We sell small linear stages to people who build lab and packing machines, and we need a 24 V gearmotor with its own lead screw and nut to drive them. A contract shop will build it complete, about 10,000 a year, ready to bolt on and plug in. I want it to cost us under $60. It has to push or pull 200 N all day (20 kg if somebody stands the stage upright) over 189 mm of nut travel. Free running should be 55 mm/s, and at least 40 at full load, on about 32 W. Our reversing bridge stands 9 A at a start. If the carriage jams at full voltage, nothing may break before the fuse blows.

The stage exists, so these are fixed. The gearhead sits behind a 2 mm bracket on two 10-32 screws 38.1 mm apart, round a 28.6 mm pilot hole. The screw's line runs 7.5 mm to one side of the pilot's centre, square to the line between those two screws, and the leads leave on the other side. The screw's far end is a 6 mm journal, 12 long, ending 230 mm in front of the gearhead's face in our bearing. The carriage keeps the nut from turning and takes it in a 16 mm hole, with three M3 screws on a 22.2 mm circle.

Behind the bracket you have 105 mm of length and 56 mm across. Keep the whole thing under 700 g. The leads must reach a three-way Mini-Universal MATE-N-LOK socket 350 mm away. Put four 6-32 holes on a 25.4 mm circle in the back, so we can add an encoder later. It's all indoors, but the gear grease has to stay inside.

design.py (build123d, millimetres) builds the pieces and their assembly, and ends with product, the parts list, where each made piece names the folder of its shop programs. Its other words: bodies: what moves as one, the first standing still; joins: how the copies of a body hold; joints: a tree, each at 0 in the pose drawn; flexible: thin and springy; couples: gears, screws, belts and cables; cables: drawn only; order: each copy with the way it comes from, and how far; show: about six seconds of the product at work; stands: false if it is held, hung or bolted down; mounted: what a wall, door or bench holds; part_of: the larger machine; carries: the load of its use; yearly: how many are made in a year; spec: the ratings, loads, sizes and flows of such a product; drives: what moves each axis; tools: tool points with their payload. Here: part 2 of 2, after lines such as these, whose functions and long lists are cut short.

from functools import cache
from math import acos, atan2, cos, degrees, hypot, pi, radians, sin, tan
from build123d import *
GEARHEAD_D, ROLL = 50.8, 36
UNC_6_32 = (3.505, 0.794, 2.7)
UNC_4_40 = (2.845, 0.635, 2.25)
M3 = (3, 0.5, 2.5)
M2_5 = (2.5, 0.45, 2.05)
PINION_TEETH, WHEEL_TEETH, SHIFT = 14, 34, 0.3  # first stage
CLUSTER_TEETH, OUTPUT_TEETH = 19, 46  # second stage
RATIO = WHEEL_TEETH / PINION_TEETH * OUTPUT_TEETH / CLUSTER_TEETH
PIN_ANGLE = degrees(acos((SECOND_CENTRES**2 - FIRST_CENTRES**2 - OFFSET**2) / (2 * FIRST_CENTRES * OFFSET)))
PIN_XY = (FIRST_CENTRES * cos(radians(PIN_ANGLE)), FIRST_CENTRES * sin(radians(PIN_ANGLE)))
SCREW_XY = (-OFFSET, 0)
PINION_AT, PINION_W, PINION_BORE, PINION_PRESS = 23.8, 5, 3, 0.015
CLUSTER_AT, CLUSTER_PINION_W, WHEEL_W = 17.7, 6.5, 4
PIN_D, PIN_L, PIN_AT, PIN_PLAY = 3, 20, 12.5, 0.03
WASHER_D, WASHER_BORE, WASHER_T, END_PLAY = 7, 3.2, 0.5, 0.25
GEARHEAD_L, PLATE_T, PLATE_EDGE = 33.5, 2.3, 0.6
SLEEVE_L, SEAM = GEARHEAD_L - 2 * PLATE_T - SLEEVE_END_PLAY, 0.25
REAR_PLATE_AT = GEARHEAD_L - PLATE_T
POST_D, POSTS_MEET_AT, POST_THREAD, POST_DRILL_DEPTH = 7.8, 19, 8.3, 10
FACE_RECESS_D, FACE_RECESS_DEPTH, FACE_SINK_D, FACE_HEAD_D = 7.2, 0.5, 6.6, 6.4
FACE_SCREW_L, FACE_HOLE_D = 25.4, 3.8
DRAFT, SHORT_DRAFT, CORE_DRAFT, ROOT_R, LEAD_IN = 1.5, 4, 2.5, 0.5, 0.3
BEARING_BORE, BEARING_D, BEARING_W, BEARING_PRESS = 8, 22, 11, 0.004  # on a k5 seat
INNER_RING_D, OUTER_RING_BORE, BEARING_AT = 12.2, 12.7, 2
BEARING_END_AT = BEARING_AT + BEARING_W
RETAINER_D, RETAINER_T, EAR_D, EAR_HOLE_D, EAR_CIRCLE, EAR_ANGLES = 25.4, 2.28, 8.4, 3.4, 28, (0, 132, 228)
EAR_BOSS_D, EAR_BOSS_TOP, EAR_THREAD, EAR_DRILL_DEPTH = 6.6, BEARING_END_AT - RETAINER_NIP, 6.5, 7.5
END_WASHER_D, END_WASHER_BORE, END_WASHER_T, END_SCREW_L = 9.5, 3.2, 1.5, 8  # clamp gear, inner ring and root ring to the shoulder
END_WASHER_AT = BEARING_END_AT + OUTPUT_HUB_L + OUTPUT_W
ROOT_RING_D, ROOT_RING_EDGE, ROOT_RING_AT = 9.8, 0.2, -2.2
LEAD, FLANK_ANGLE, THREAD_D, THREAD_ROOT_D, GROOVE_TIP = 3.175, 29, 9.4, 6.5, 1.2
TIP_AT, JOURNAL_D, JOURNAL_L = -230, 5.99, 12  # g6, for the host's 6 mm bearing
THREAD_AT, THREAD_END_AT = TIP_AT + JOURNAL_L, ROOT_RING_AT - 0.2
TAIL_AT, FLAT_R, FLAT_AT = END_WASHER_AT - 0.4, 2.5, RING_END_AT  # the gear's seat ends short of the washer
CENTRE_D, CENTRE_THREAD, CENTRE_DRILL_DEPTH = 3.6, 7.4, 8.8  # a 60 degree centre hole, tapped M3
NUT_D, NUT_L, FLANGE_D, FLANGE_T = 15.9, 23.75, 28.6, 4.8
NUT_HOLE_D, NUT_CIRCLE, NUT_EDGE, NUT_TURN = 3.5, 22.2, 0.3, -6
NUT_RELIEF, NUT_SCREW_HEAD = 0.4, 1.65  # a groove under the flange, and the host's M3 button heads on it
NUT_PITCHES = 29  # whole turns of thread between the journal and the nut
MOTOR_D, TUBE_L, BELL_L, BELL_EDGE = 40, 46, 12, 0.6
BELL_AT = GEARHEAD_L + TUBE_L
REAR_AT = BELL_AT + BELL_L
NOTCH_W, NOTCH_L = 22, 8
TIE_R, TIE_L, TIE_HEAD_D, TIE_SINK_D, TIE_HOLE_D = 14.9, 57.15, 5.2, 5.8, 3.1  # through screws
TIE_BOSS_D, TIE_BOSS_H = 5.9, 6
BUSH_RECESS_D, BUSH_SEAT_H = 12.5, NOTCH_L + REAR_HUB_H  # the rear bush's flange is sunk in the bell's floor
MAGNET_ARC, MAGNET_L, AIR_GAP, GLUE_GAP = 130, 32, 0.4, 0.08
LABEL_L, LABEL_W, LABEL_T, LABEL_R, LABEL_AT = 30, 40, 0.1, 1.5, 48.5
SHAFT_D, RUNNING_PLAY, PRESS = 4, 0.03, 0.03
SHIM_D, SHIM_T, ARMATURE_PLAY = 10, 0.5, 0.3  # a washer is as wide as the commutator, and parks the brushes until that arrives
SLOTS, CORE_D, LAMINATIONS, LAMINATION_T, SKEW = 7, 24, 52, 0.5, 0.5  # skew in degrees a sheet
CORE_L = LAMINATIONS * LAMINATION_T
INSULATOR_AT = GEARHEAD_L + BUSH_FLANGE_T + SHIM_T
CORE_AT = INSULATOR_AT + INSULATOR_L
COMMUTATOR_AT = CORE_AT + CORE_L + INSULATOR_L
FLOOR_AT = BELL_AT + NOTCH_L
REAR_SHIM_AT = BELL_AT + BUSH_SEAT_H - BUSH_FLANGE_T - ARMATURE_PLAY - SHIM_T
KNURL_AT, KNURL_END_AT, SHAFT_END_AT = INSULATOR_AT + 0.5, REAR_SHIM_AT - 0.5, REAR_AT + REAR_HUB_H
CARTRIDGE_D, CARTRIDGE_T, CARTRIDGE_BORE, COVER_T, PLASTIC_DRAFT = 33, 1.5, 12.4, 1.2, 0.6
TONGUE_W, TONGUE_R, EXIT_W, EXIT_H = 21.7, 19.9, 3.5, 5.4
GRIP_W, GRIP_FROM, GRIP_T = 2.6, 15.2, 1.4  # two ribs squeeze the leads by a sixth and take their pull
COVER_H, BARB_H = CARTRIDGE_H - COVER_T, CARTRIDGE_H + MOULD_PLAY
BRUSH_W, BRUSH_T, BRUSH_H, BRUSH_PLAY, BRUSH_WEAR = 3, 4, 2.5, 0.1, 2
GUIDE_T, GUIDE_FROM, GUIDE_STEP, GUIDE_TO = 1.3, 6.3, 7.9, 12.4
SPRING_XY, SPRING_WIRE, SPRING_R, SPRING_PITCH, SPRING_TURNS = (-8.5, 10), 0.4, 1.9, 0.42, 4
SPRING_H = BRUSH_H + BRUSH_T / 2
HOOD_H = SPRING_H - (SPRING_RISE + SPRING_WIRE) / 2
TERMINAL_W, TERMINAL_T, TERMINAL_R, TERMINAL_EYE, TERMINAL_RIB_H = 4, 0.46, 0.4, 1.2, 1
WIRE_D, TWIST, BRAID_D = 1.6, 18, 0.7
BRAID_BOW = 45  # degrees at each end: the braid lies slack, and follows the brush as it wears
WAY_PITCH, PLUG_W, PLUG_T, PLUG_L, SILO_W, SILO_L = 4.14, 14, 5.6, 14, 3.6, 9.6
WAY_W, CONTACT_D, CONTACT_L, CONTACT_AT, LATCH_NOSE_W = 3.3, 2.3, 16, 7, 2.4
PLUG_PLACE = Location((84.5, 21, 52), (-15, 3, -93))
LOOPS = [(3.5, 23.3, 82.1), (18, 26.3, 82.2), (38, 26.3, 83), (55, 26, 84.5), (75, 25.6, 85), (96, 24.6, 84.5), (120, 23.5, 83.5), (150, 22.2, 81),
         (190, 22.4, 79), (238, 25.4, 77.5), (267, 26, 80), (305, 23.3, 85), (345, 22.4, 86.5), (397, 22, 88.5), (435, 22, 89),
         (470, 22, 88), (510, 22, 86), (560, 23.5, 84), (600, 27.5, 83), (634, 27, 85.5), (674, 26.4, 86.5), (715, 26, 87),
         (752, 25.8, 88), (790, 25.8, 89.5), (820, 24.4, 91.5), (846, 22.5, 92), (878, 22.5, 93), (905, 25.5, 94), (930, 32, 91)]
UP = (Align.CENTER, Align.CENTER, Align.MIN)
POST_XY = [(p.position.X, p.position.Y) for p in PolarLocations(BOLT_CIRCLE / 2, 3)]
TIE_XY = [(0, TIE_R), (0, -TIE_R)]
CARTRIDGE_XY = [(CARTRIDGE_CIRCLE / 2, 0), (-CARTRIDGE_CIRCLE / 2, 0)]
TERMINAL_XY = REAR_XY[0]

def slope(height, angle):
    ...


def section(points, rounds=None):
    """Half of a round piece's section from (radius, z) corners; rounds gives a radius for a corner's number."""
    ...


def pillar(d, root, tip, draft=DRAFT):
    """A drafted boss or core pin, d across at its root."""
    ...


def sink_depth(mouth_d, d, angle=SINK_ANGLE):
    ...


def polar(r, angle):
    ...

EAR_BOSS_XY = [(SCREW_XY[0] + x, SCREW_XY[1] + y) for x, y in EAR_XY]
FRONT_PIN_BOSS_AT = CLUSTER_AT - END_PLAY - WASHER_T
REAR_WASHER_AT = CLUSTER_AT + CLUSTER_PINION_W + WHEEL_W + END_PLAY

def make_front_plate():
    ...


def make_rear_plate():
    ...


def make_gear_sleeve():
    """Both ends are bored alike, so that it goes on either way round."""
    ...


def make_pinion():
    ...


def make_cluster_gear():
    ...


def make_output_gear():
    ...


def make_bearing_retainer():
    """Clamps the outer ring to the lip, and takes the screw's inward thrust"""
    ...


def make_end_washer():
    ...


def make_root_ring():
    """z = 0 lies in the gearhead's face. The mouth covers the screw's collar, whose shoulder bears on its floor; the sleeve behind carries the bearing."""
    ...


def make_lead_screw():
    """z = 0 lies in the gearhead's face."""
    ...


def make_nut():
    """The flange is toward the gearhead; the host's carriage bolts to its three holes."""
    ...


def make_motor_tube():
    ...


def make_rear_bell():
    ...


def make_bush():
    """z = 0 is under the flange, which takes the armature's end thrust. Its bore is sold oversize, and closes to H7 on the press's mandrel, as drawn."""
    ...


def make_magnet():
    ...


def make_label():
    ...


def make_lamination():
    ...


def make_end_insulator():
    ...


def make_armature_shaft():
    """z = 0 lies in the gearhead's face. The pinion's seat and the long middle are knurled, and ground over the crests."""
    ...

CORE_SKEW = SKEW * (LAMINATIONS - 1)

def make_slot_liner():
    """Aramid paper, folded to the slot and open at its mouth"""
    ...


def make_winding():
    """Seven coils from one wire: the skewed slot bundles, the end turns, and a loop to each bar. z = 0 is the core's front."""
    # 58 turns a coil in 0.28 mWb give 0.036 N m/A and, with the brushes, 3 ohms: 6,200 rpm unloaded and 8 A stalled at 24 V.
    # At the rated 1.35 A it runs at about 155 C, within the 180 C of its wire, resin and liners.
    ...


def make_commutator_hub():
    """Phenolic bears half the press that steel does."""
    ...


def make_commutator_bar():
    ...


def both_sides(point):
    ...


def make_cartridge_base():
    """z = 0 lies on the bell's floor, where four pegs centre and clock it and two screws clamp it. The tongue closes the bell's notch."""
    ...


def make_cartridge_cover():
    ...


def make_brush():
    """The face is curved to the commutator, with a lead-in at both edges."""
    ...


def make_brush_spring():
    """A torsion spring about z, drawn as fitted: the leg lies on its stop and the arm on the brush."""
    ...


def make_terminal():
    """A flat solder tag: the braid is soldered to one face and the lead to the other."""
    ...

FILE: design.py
# ---------------------------------------------------------------- bought parts
def flat_head_screw(d, head_d, length):
    """ASME B18.6.3, 82 degrees, cross recess. z = 0 is the rim of the cone, and the shank points to -z."""
    land, under = 0.15, sink_depth(head_d, d)
    with BuildPart() as screw:
        revolve(section([(0, land), (head_d / 2, land), (head_d / 2, 0), (d / 2, -under), (d / 2, land - length + 0.4), (d / 2 - 0.4, land - length), (0, land - length)]), Axis.Z)
        wing = section([(-0.29 * head_d, land), (-0.1 * head_d, -0.28 * head_d), (0.1 * head_d, -0.28 * head_d), (0.29 * head_d, land)])
        for angle in (0, 90):
            extrude(wing.rotate(Axis.Z, angle), 0.06 * head_d, both=True, mode=Mode.SUBTRACT)
        add(pillar(0.33 * head_d, land, -0.24 * head_d, 22), mode=Mode.SUBTRACT)
    return screw.part


def ring(bore, d, length, edge=0):
    with BuildPart() as plain:
        Cylinder(d / 2, length, align=UP)
        Cylinder(bore / 2, length, align=UP, mode=Mode.SUBTRACT)
        if edge:
            chamfer(plain.edges().filter_by(GeomType.CIRCLE).sort_by(SortBy.RADIUS)[-2:], edge)
    return plain.part


def make_cluster_pin():
    with BuildPart() as pin:
        Cylinder(PIN_D / 2, PIN_L, align=UP)
        chamfer(pin.edges().filter_by(GeomType.CIRCLE), LEAD_IN)
    return pin.part


def socket_screw(outline, head_h, socket, rounds=None):
    """A screw from its half section, with a hexagon socket. z = 0 is under the head, and the shank points to -z."""
    with BuildPart() as screw:
        revolve(section(outline, rounds), Axis.Z)
        with BuildSketch(Plane.XY.offset(head_h)):
            RegularPolygon(socket / 2, 6, major_radius=False)
        extrude(amount=-0.55 * head_h, mode=Mode.SUBTRACT)
    return screw.part


def shank(d, length):
    return [(0, -length), (d / 2 - LEAD_IN, -length), (d / 2, LEAD_IN - length), (d / 2, 0)]


def make_end_screw():
    """ISO 4762 M3."""
    head_r, head_h, socket = 2.75, 3, 2.5
    return socket_screw([*shank(M3[0], END_SCREW_L), (head_r, 0), (head_r, head_h - LEAD_IN), (head_r - LEAD_IN, head_h), (0, head_h)], head_h, socket)


def make_retainer_screw():
    """ISO 7380 M3 x 8."""
    head_r, head_h, socket = 2.85, 1.65, 2
    return socket_screw([*shank(M3[0], 8), (head_r, 0), (head_r, 0.4), (1.4, head_h), (0, head_h)], head_h, socket)


def make_cartridge_screw():
    """ISO 7045 M2.5 x 5."""
    head_r, head_h = 2.5, 2.1
    with BuildPart() as screw:
        revolve(section([*shank(M2_5[0], 5), (head_r, 0), (head_r, head_h), (0, head_h)], {-2: 1.1}), Axis.Z)
        wing = section([(-1.3, head_h), (-0.4, 0.6), (0.4, 0.6), (1.3, head_h)])
        for angle in (0, 90):
            extrude(wing.rotate(Axis.Z, angle), 0.3, both=True, mode=Mode.SUBTRACT)
    return screw.part


def make_plug():
    """The leads enter at x = 0, the three silos point along +x, and the latch is on +y."""
    ways = [(k * WAY_PITCH, 0) for k in (-1, 0, 1)]
    side = PLUG_W / 2
    with BuildPart() as plug:
        with BuildSketch(Plane.YZ):
            RectangleRounded(PLUG_W, PLUG_T, 0.4)
        extrude(amount=PLUG_L)
        with BuildSketch(Plane.YZ.offset(PLUG_L)):
            with Locations(ways[0]):  # the square silo keys the plug
                RectangleRounded(SILO_W, SILO_W, 0.4)
            with Locations(ways[1:]):
                RectangleRounded(SILO_W, SILO_W, 1.2)
        extrude(amount=SILO_L)
        chamfer(plug.edges().group_by(Axis.X)[-1], 0.25)
        with BuildSketch():  # rocker latch and finger ridge
            Polygon((11.5, side), (13.5, side), (13.5, side + 1.7), (17, side + 1.7), (17, side + 0.7), (18, side + 0.7), (19.5, side + 2),
                    (18.5, side + 3), (6.5, side + 3), (6.5, side + 3.8), (4.5, side + 3.8), (4.5, side + 1.9), (11.5, side + 1.7), align=None)
        extrude(amount=PLUG_T / 2 - 0.6, both=True)
        with BuildSketch(Plane.XZ.offset(-side)):  # the latch narrows to its nose
            Polygon((PLUG_L, PLUG_T / 2), (20, LATCH_NOSE_W / 2), (20, PLUG_T / 2), align=None)
            mirror(about=Plane.XZ)
        extrude(amount=-4, mode=Mode.SUBTRACT)
        with BuildSketch():
            Polygon((0, -side), (0, -side - 1), (1, -side - 1), (2.2, -side), align=None)
        extrude(amount=PLUG_T / 2 - 0.6, both=True)
        with BuildSketch(Plane.YZ):
            with Locations(ways):
                Circle(CONTACT_D / 2)
        extrude(amount=PLUG_L + SILO_L, mode=Mode.SUBTRACT)
        with BuildSketch(Plane.YZ):
            with Locations(ways):
                RectangleRounded(WAY_W, WAY_W, 0.3)
        extrude(amount=CONTACT_AT, mode=Mode.SUBTRACT)
    return plug.part


def make_contact():
    """A socket contact: the crimp barrel at z = 0, the socket at the far end."""
    r = CONTACT_D / 2
    with BuildPart() as contact:
        revolve(section([(0, 0), (r, 0), (r, CONTACT_L), (r - 0.3, CONTACT_L), (r - 0.3, 4), (0, 4)]), Axis.Z)
    return contact.part


# ---------------------------------------------------------------- places
UNIT = Location(Plane((0, 0, GEARHEAD_D / 2), x_dir=(0, -cos(radians(ROLL)), sin(radians(ROLL))), z_dir=(1, 0, 0)))
FLIP = Rot(180, 0, 0)


def at(station, xy=(0, 0), turn=0):
    return UNIT * Pos(*xy, station) * Rot(0, 0, turn)


def point(station, xy=(0, 0)):
    return list(at(station, xy).position)


def way(x, y, z=0):
    return list((UNIT * Pos(x, y, z)).position - UNIT.position)


# The gears stand in mesh, and the nut on its thread
CLUSTER_TURN = degrees(atan2(SCREW_XY[1] - PIN_XY[1], SCREW_XY[0] - PIN_XY[0]))
PINION_TURN = PIN_ANGLE + 180 / PINION_TEETH - (CLUSTER_TURN - PIN_ANGLE - 180) * WHEEL_TEETH / PINION_TEETH
SCREW_TURN = CLUSTER_TURN + 180 + 180 / OUTPUT_TEETH
NUT_AT = THREAD_AT + LEAD * (NUT_PITCHES + (NUT_TURN - SCREW_TURN) / 360)
TRAVEL = [round(THREAD_AT - NUT_AT + 0.5), round(ROOT_RING_AT - NUT_AT - NUT_L - NUT_SCREW_HEAD - 1)]
CARTRIDGE = at(FLOOR_AT) * FLIP
CONTACT_PLACES = [PLUG_PLACE * Pos(CONTACT_AT, y, 0) * Rot(0, 90, 0) for y in (WAY_PITCH, 0)]


def lead(side):
    """Points and headings of one lead: from its terminal through the grip and the slot, twisted round its mate, and into the plug."""
    station, apart = FLOOR_AT - EXIT_H, WIRE_D / 2 + 0.03
    mouth = Vector(point(station, (TONGUE_R - 0.5, 0)))
    entry = (PLUG_PLACE * Pos(-2.5, WAY_PITCH / 2, 0)).position
    inward = (PLUG_PLACE * Pos(1, 0, 0)).position - PLUG_PLACE.position
    middle = Spline(mouth, *[Vector(point(s, polar(r, angle))) for angle, r, s in LOOPS], entry, tangents=(way(1, 0), inward), tangent_scalars=(1, 1))
    steps, plain = 4 * round(middle.length / TWIST), 3  # quarter turns; the pair lies untwisted in its first and last bend
    across, knots = Vector(way(0, side)), []
    for k in range(steps - 1):
        ahead = middle % (k / steps)
        across = (across - ahead * across.dot(ahead)).normalized()
        twisting = plain < k < steps - plain
        if plain < k <= steps - plain:
            across = across.rotate(Axis((0, 0, 0), ahead), 90)
        heading = ahead + ahead.cross(across) * (2 * pi * apart / TWIST * twisting)
        knots.append(["frame", list(middle @ (k / steps) + across * apart), list(heading.normalized())])
    start = ["frame", point(station, (TERMINAL_XY[0] + TERMINAL_T / 2, side * (TERMINAL_XY[1] - 0.6))), way(*polar(1, -side * 55))]
    grip = ["frame", point(station, (GRIP_FROM, side * GRIP_W / 4)), way(1, 0)]
    contact = CONTACT_PLACES[side < 0].position
    return [start, grip, *knots, ["frame", list(contact - inward * CONTACT_AT), list(inward)], ["frame", list(contact), list(inward)]]


def braid(side):
    """From a brush's flank, in a bow over the low wall, to its terminal."""
    station = FLOOR_AT - EXIT_H - 0.2
    root, end = (BRUSH_W / 2, GUIDE_STEP + BRUSH_WEAR + BRAID_D / 2), (TERMINAL_XY[0] - TERMINAL_T / 2, TERMINAL_XY[1] + 1.1)
    crown = ((root[0] + end[0]) / 2, (root[1] + end[1]) / 2 + slope((end[0] - root[0]) / 2, BRAID_BOW / 2))
    return [["frame", point(station, (x, side * y)), way(*polar(1, side * angle))] for (x, y), angle in ((root, BRAID_BOW), (crown, 0), (end, -BRAID_BOW))]


if __name__ == "__main__":
    washer, shim = ring(WASHER_BORE, WASHER_D, WASHER_T), ring(SHAFT_D + 0.05, SHIM_D, SHIM_T)
    face_screw, through_screw = flat_head_screw(UNC_6_32[0], FACE_HEAD_D, FACE_SCREW_L), flat_head_screw(UNC_4_40[0], TIE_HEAD_D, TIE_L)
    bush, magnet, lamination, insulator, bar = make_bush(), make_magnet(), make_lamination(), make_end_insulator(), make_commutator_bar()
    brush, spring, terminal, contact = make_brush(), make_brush_spring(), make_terminal(), make_contact()
    retainer_screw, cartridge_screw, liner = make_retainer_screw(), make_cartridge_screw(), make_slot_liner()
    assembly = Compound(children=[
        at(0) * make_front_plate(),  # Front plate-1
        at(REAR_PLATE_AT - SLEEVE_L) * make_gear_sleeve(),  # Gear sleeve-1
        at(REAR_PLATE_AT) * make_rear_plate(),  # Rear plate-1
        *[at(FACE_RECESS_DEPTH + sink_depth(FACE_SINK_D, FACE_HEAD_D), xy, 20) * FLIP * face_screw for xy in POST_XY],  # Face screw
        at(0, SCREW_XY, SCREW_TURN) * make_lead_screw(),  # Lead screw-1
        at(NUT_AT, SCREW_XY, NUT_TURN) * make_nut(),  # Nut-1
        at(0, SCREW_XY) * make_root_ring(),  # Root ring-1
        at(BEARING_AT, SCREW_XY) * ring(BEARING_BORE, INNER_RING_D, BEARING_W),  # Bearing inner ring-1
        at(BEARING_AT, SCREW_XY) * ring(OUTER_RING_BORE, BEARING_D, BEARING_W, LEAD_IN),  # Bearing outer ring-1
        at(BEARING_END_AT, SCREW_XY) * make_bearing_retainer(),  # Bearing retainer-1
        *[at(BEARING_END_AT + RETAINER_T, xy) * retainer_screw for xy in EAR_BOSS_XY],  # Retainer screw
        at(BEARING_END_AT, SCREW_XY, SCREW_TURN) * make_output_gear(),  # Output gear-1
        at(END_WASHER_AT, SCREW_XY) * make_end_washer(),  # End washer-1
        at(END_WASHER_AT + END_WASHER_T, SCREW_XY) * make_end_screw(),  # End screw-1
        at(PIN_AT, PIN_XY) * make_cluster_pin(),  # Cluster pin-1
        *[at(s, PIN_XY) * washer for s in (FRONT_PIN_BOSS_AT, REAR_WASHER_AT)],  # Cluster washer
        at(CLUSTER_AT, PIN_XY, CLUSTER_TURN) * make_cluster_gear(),  # Cluster gear-1
        at(PINION_AT, turn=PINION_TURN) * make_pinion(),  # Pinion-1
        at(GEARHEAD_L, turn=180) * make_motor_tube(),  # Motor tube-1
        *[at(CORE_AT + (CORE_L - MAGNET_L) / 2, turn=turn) * magnet for turn in (0, 180)],  # Magnet
        at(BELL_AT) * make_rear_bell(),  # Rear bell-1
        *[place * bush for place in (at(GEARHEAD_L), at(BELL_AT + BUSH_SEAT_H) * FLIP)],  # Bush
        *[at(REAR_AT - sink_depth(TIE_SINK_D, TIE_HEAD_D), xy) * through_screw for xy in TIE_XY],  # Through screw
        at(0) * make_armature_shaft(),  # Armature shaft-1
        *[at(CORE_AT + k * LAMINATION_T, turn=k * SKEW) * lamination for k in range(LAMINATIONS)],  # Lamination
        *[place * insulator for place in (at(CORE_AT) * FLIP, at(CORE_AT + CORE_L, turn=CORE_SKEW))],  # End insulator
        *[at(CORE_AT, turn=360 * k / SLOTS) * liner for k in range(SLOTS)],  # Slot liner
        at(CORE_AT) * make_winding(),  # Winding-1
        at(COMMUTATOR_AT) * make_commutator_hub(),  # Commutator hub-1
        *[at(COMMUTATOR_AT, turn=360 * k / SLOTS) * bar for k in range(SLOTS)],  # Commutator bar
        *[at(s) * shim for s in (INSULATOR_AT - SHIM_T, REAR_SHIM_AT)],  # Thrust washer
        CARTRIDGE * make_cartridge_base(),  # Cartridge base-1
        *[CARTRIDGE * Pos(*xy, CARTRIDGE_T) * cartridge_screw for xy in CARTRIDGE_XY],  # Cartridge screw
        CARTRIDGE * Pos(Z=COVER_H) * make_cartridge_cover(),  # Cartridge cover-1
        *[CARTRIDGE * Pos(Z=SPRING_H) * side * brush for side in (FLIP, Pos())],  # Brush
        *[CARTRIDGE * Pos(Z=SPRING_H) * side * Pos(*SPRING_XY) * spring for side in (FLIP, Pos())],  # Brush spring
        *[CARTRIDGE * Pos(*xy, HOOD_H) * Location(Plane.YZ) * terminal for xy in both_sides(TERMINAL_XY)[::-1]],  # Terminal
        at(LABEL_AT) * make_label(),  # Label-1
        PLUG_PLACE * make_plug(),  # Plug-1
        *[place * contact for place in CONTACT_PLACES],  # Plug contact
    ])


def copies(name, count):
    return [f"{name}-{k + 1}" for k in range(count)]


def put(names, direction=None, travel=None, **more):
    return {"put": [names] if isinstance(names, str) else names, **({"from": direction, "travel": travel} if direction else {}), **more}


def screw_thread(thread, length, threaded):
    return [{"male": True, "d": thread[0], "pitch": thread[1], "from": [0, 0, threaded - length], "to": [0, 0, 0.15 - length]}]


AXIS, FRONT, REAR = [1, 0, 0], [-1, 0, 0], [1, 0, 0]
PLATED, CAST = "zinc steel", "zinc"
PLUG = "Mini-Universal MATE-N-LOK plug, 3-way, 9 A, with two crimp socket contacts"
COMMUTATOR = "hook commutator, 7 bars, 10 x 4 x 8.7, keyed"
BEARING = "double row angular contact ball bearing 30/8-2Z, 8 x 22 x 11, greased for life"
STACK, BARS, LINERS = copies("Lamination", LAMINATIONS), copies("Commutator bar", SLOTS), copies("Slot liner", SLOTS)
TORQUE, STALL_TORQUE, MOTOR_RPM, THRUST = 0.2, 1.4, 6200, 200

product = {
    "name": "24 V gearmotor with lead screw",
    "yearly": 10000,
    "part_of": "linear stage, which guides the nut and carries the screw's far journal",
    "stands": False,
    "mounted": ["Front plate-1"],
    "pieces": {
        "Front plate": {"folder": "front_plate", "material": CAST, "finish": CAST,
                        "threads": [{"male": False, "d": M3[0], "pitch": M3[1], "from": [*xy, EAR_BOSS_TOP], "to": [*xy, EAR_BOSS_TOP - EAR_THREAD]} for xy in EAR_BOSS_XY]},
        "Gear sleeve": {"folder": "gear_sleeve", "material": "mild steel S235", "finish": PLATED},
        "Rear plate": {"folder": "rear_plate", "material": CAST, "finish": CAST,
                       "threads": [{"male": False, "d": UNC_6_32[0], "pitch": UNC_6_32[1], "from": [*xy, POSTS_MEET_AT - REAR_PLATE_AT], "to": [*xy, POSTS_MEET_AT - REAR_PLATE_AT + POST_THREAD]} for xy in POST_XY]
                       + [{"male": False, "d": UNC_4_40[0], "pitch": UNC_4_40[1], "from": [*xy, PLATE_T + TIE_BOSS_H], "to": [*xy, 0]} for xy in TIE_XY]},
        "Face screw": {"bought": "flat head machine screw 6-32 x 1, cross recess, locking patch", "material": "steel", "finish": PLATED, "threads": screw_thread(UNC_6_32, FACE_SCREW_L, 22)},
        "Lead screw": {"bought": "rolled lead screw 3/8-8 stub Acme x 251, both ends stepped to 6, one with collar, flat and M3 centre hole", "material": "stainless steel 303", "finish": "stainless steel",
                       "threads": [{"male": False, "d": M3[0], "pitch": M3[1], "from": [0, 0, TAIL_AT], "to": [0, 0, TAIL_AT - CENTRE_THREAD]}]},
        "Nut": {"bought": "flanged lead screw nut 3/8-8 stub Acme, 28.6 x 23.75, groove under the flange, PTFE-filled acetal, greased", "material": "self-lubricating acetal (POM)", "finish": "black plastic"},
        "Root ring": {"folder": "root_ring", "material": "free-cutting steel 11SMnPb30", "finish": "blackened steel"},
        "Bearing inner ring": {"bought": BEARING, "material": "bearing steel 100Cr6", "finish": "steel", "grams": 5},
        "Bearing outer ring": {"bought": BEARING, "material": "bearing steel 100Cr6", "finish": "steel", "grams": 15},
        "Bearing retainer": {"folder": "bearing_retainer", "material": "heat-treated steel 42CrMo4", "finish": "blackened steel"},
        "Retainer screw": {"bought": "ISO7380 M3x8"},  # has a locking patch, which the name leaves out
        "Output gear": {"folder": "output_gear", "material": "sintered steel", "finish": "steel"},
        "End washer": {"folder": "end_washer", "material": "free-cutting steel 11SMnPb30", "finish": "blackened steel"},
        "End screw": {"bought": "ISO4762 M3x8"},  # has a locking patch, which the name leaves out
        "Cluster pin": {"bought": "hardened and ground dowel pin ISO 8734 3 x 20", "material": "bearing steel 100Cr6", "finish": "steel"},
        "Cluster washer": {"bought": "ISO7089 M3"},
        "Cluster gear": {"folder": "cluster_gear", "material": "sintered steel", "finish": "steel"},
        "Pinion": {"folder": "pinion", "material": "steel C45", "finish": "steel"},
        "Motor tube": {"folder": "motor_tube", "material": "mild steel S235", "finish": PLATED},
        "Magnet": {"bought": "ferrite arc magnet, 130 degrees, 35.8 x 24.8 x 32", "material": "ferrite", "finish": "dark grey ceramic", "grams": 29},
        "Rear bell": {"folder": "rear_bell", "material": CAST, "finish": CAST,
                      "threads": [{"male": False, "d": M2_5[0], "pitch": M2_5[1], "from": [*xy, NOTCH_L], "to": [*xy, BELL_L]} for xy in CARTRIDGE_XY]},
        "Bush": {"bought": "flanged sintered bush ISO 2795 4 x 8 x 6, flange 12 x 2, sized and oil-impregnated", "material": "sintered bronze", "finish": "bronze"},
        "Through screw": {"bought": "flat head machine screw 4-40 x 2 1/4, cross recess, locking patch", "material": "steel", "finish": PLATED, "threads": screw_thread(UNC_4_40, TIE_L, 16)},
        "Armature shaft": {"folder": "armature_shaft", "material": "steel C45", "finish": "steel"},
        "Lamination": {"folder": "lamination", "material": "electrical steel M400-50A", "finish": "steel"},
        "End insulator": {"folder": "end_insulator", "material": "PPS-GF40", "finish": "#e6e0c4 plastic"},
        "Slot liner": {"bought": "aramid slot insulation paper 0.18 x 28, class H", "material": "aramid paper", "finish": "#efe6cf plastic", "grams": 0.1, "flexible": True},
        "Winding": {"bought": "enamelled copper wire 29 AWG, class H (180 C), wound as the 7 coils of 58 turns of a 24 V motor armature and bonded with class H resin", "material": "copper", "finish": "copper", "grams": 25},
        "Commutator hub": {"bought": COMMUTATOR, "material": "bakelite", "finish": "#4a2c1a plastic"},
        "Commutator bar": {"bought": COMMUTATOR, "material": "copper", "finish": "copper"},
        "Thrust washer": {"bought": "hardened shim washer 4 x 10 x 0.5", "material": "spring steel", "finish": "steel"},
        "Cartridge base": {"folder": "cartridge_base", "material": "PA6-GF30 V0", "finish": "black plastic"},
        "Cartridge screw": {"bought": "ISO7045 M2.5x5"},  # has a locking patch, which the name leaves out
        "Cartridge cover": {"folder": "cartridge_cover", "material": "PA6-GF30 V0", "finish": "black plastic"},
        "Brush": {"bought": "copper-graphite brush 3 x 4 x 6 with braid", "material": "copper graphite", "finish": "#4b3a33 plastic", "grams": 0.3},
        "Brush spring": {"folder": "brush_spring", "material": "stainless spring steel 301", "finish": "stainless steel", "flexible": True},
        "Terminal": {"folder": "terminal", "material": "brass C260", "finish": "tin"},
        "Label": {"folder": "label", "material": "PET", "finish": "white plastic", "flexible": True},  # to be printed: 24 V DC, let the motor stop before reversing
        "Plug": {"bought": PLUG, "material": "PA6", "finish": "#f3ebcf plastic"},
        "Plug contact": {"bought": PLUG, "material": "brass", "finish": "tin"},
    },
    "bodies": {
        "frame": ["Front plate-1"],  # with the brushes, though each slides 2 mm in its guide as it wears
        "armature": ["Armature shaft-1", *STACK, *copies("End insulator", 2), *LINERS, "Winding-1", "Commutator hub-1", *BARS, "Pinion-1", *copies("Thrust washer", 2)],
        "cluster": ["Cluster gear-1"],
        "screw": ["Lead screw-1", "Root ring-1", "Bearing inner ring-1", "Output gear-1", "End washer-1", "End screw-1"],
        "nut": ["Nut-1"],
    },
    "joins": [
        *[[name, "Armature shaft-1", "press"] for name in (*STACK, *copies("End insulator", 2), "Commutator hub-1", "Pinion-1")],
        *[["Winding-1", name, "tie"] for name in copies("End insulator", 2)],
        *[[name, "Winding-1", "glue"] for name in LINERS],
        *[["Winding-1", name, "weld"] for name in BARS],
        *[[name, "Motor tube-1", "glue"] for name in (*copies("Magnet", 2), "Label-1")],
        ["Bush-1", "Rear plate-1", "press"], ["Bush-2", "Rear bell-1", "press"], ["Cluster pin-1", "Rear plate-1", "press"],
        ["Bearing inner ring-1", "Root ring-1", "press"], ["Gear sleeve-1", "Rear plate-1", "press"],
        ["Cartridge cover-1", "Cartridge base-1", "snap"],
    ],
    "joints": [
        {"name": "screw", "type": "hinge", "on": "frame", "moves": "screw", "at": point(BEARING_AT, SCREW_XY), "axis": AXIS},
        # The host keeps the nut from turning. The range is the stroke on full thread: there is no stop, and the nut can run off the tip
        {"name": "travel", "type": "slide", "on": "frame", "moves": "nut", "at": point(NUT_AT + NUT_L / 2, SCREW_XY), "axis": AXIS, "range": TRAVEL},
        {"name": "cluster", "type": "hinge", "on": "frame", "moves": "cluster", "at": point(CLUSTER_AT, PIN_XY), "axis": AXIS},
        {"name": "armature", "type": "hinge", "on": "frame", "moves": "armature", "at": point(CORE_AT), "axis": AXIS},
    ],

    # The power runs the other way, from the armature to the nut; the train is listed as following its one axis
    "couples": [
        {"follows": "screw", "drive": "travel", "ratio": -360 / LEAD, "between": ["Lead screw-1", "Nut-1"]},
        {"follows": "cluster", "drive": "screw", "ratio": -OUTPUT_TEETH / CLUSTER_TEETH, "between": ["Cluster gear-1", "Output gear-1"]},
        {"follows": "armature", "drive": "cluster", "ratio": -WHEEL_TEETH / PINION_TEETH, "between": ["Pinion-1", "Cluster gear-1"]},
    ],
    # Two greased meshes pass 81%, and the greased PTFE-filled nut 53% at a friction of 0.1: 200 N take 0.19 of the screw's 0.2 N m. The speed is that without load.
    # At 200 N and 900 rpm the nut's flanks bear 1.02 MPa at 0.39 m/s, 0.40 of the 0.44 MPa m/s that its grade bears even dry.
    # The lead angle of 7 degrees does not lock for certain, so an upright axis needs a brake on the armature shaft.
    "drives": [{"joint": "travel", "by": ["Magnet-1", "Winding-1"], "rated": THRUST, "peak": THRUST * STALL_TORQUE / TORQUE, "speed": MOTOR_RPM / RATIO * LEAD / 60, "brake": False}],
    "tools": [{"on": "Nut-1", "at": point(NUT_AT + NUT_L, SCREW_XY), "payload_kg": 20}],  # estimated; the host's rail carries what weighs across the screw
    "carries": [{"on": ["Nut-1"], "newtons": THRUST, "way": side} for side in (FRONT, REAR)],
    # One rail: 24 V DC from the host's reversing bridge, 0.16 A unloaded, 1.35 A rated, 8 A at start or stall; the plug bears 9 A.
    # Motor: plug way 1 > red lead > terminal 1 > braid > brush 1 > commutator > coils > brush 2 > braid > terminal 2 > black lead > way 2.
    # The unit has no brake, encoder or sensor; the fuse, the limit switches and the stop button that cuts the rail are the host's.
    "cables": [
        {"d": WIRE_D, "finish": "#c8201c plastic", "through": lead(1)},
        {"d": WIRE_D, "finish": "black plastic", "through": lead(-1)},
        *[{"d": BRAID_D, "finish": "copper", "through": braid(side)} for side in (1, -1)],
    ],
    "order": [
        # Insulators and sheets drop into a nest, whose skewed blade clocks them by one slot; one stroke presses the shaft through all, to the nest's depth stop
        {"group": "armature", "steps": [
            put("End insulator-1"), *[put(name, REAR, 5) for name in STACK], put("End insulator-2", REAR, 5), put("Armature shaft-1", REAR, 56),
            put(["Commutator hub-1", *BARS], REAR, 18),  # onto the insulator's notch, and to the gauge length that leaves the end play
            put(LINERS, in_place="threaded"), put("Winding-1", in_place="wound"),  # then fused to the hooks, trickled with resin, cured and balanced
            put("Thrust washer-1", FRONT, 14)]},
        {"group": "field", "steps": [put("Motor tube-1"), put(copies("Magnet", 2), REAR, 42)]},
        {"group": "rear end", "steps": [
            put("Rear bell-1"), put("Bush-2", FRONT, 18),  # on a mandrel of the finished bore
            put("Cartridge base-1", FRONT, 14), put(copies("Cartridge screw", 2), FRONT, 16),
            put(copies("Terminal", 2), FRONT, 10), put(copies("Brush", 2), FRONT, 10),  # with braids and leads soldered on
            put("Thrust washer-2", FRONT, 12),  # parked between the brushes, until the commutator pushes it down to the bush and takes its place
            put(copies("Brush spring", 2), FRONT, 10), put("Cartridge cover-1", FRONT, 6)]},
        {"group": "bearing", "steps": [put("Root ring-1"), put(["Bearing outer ring-1", "Bearing inner ring-1"], REAR, 14)]},
        {"group": "output", "steps": [
            put("Front plate-1"), put("@bearing", REAR, 24), put("Bearing retainer-1", REAR, 8), put(copies("Retainer screw", 3), REAR, 14),
            put("Lead screw-1", FRONT, 27), put("Output gear-1", REAR, 12), put("End washer-1", REAR, 6), put("End screw-1", REAR, 12)]},
        put("Rear plate-1"), put("Bush-1", REAR, 12),  # on the same mandrel
        put("Cluster pin-1", FRONT, 16), put("@armature", REAR, 18), put("@field", REAR, 60), put("@rear end", REAR, 18), put(copies("Through screw", 2), REAR, 60),
        put("Pinion-1", FRONT, 12), put("Cluster washer-2", FRONT, 22), put("Cluster gear-1", FRONT, 22), put("Cluster washer-1", FRONT, 8),  # pin and washers greased
        put("Gear sleeve-1", FRONT, 25),  # then 2 g of NLGI 2 lithium grease go on the teeth of both stages
        put("@output", FRONT, 22), put(copies("Face screw", 3), FRONT, 30),
        put("Nut-1", FRONT, NUT_AT + NUT_L - TIP_AT + 2, lead=LEAD, at=point(NUT_AT, SCREW_XY)),  # over a film of PTFE grease on the whole thread
        put("Label-1", way(1, 0), 15), put(["Plug-1", *copies("Plug contact", 2)], [0, 0, 1], 15),
    ],
    "show": [
        {"move": {"travel": -85}, "seconds": 1.6, "steady": True},
        {"move": {"travel": 92}, "seconds": 3.3, "steady": True},
        {"move": {"travel": 0}, "seconds": 1.7, "steady": True},
    ],
    "spec": {"grams": 530, "volts": 24, "watts": 32, "size": [SHAFT_END_AT - TIP_AT, None, None],
             "work": [{"drive": "screw", "by": "motor", "out": "travel", "travel": TRAVEL[1] - TRAVEL[0], "newtons": THRUST, "rated": TORQUE * 1000}]},
}
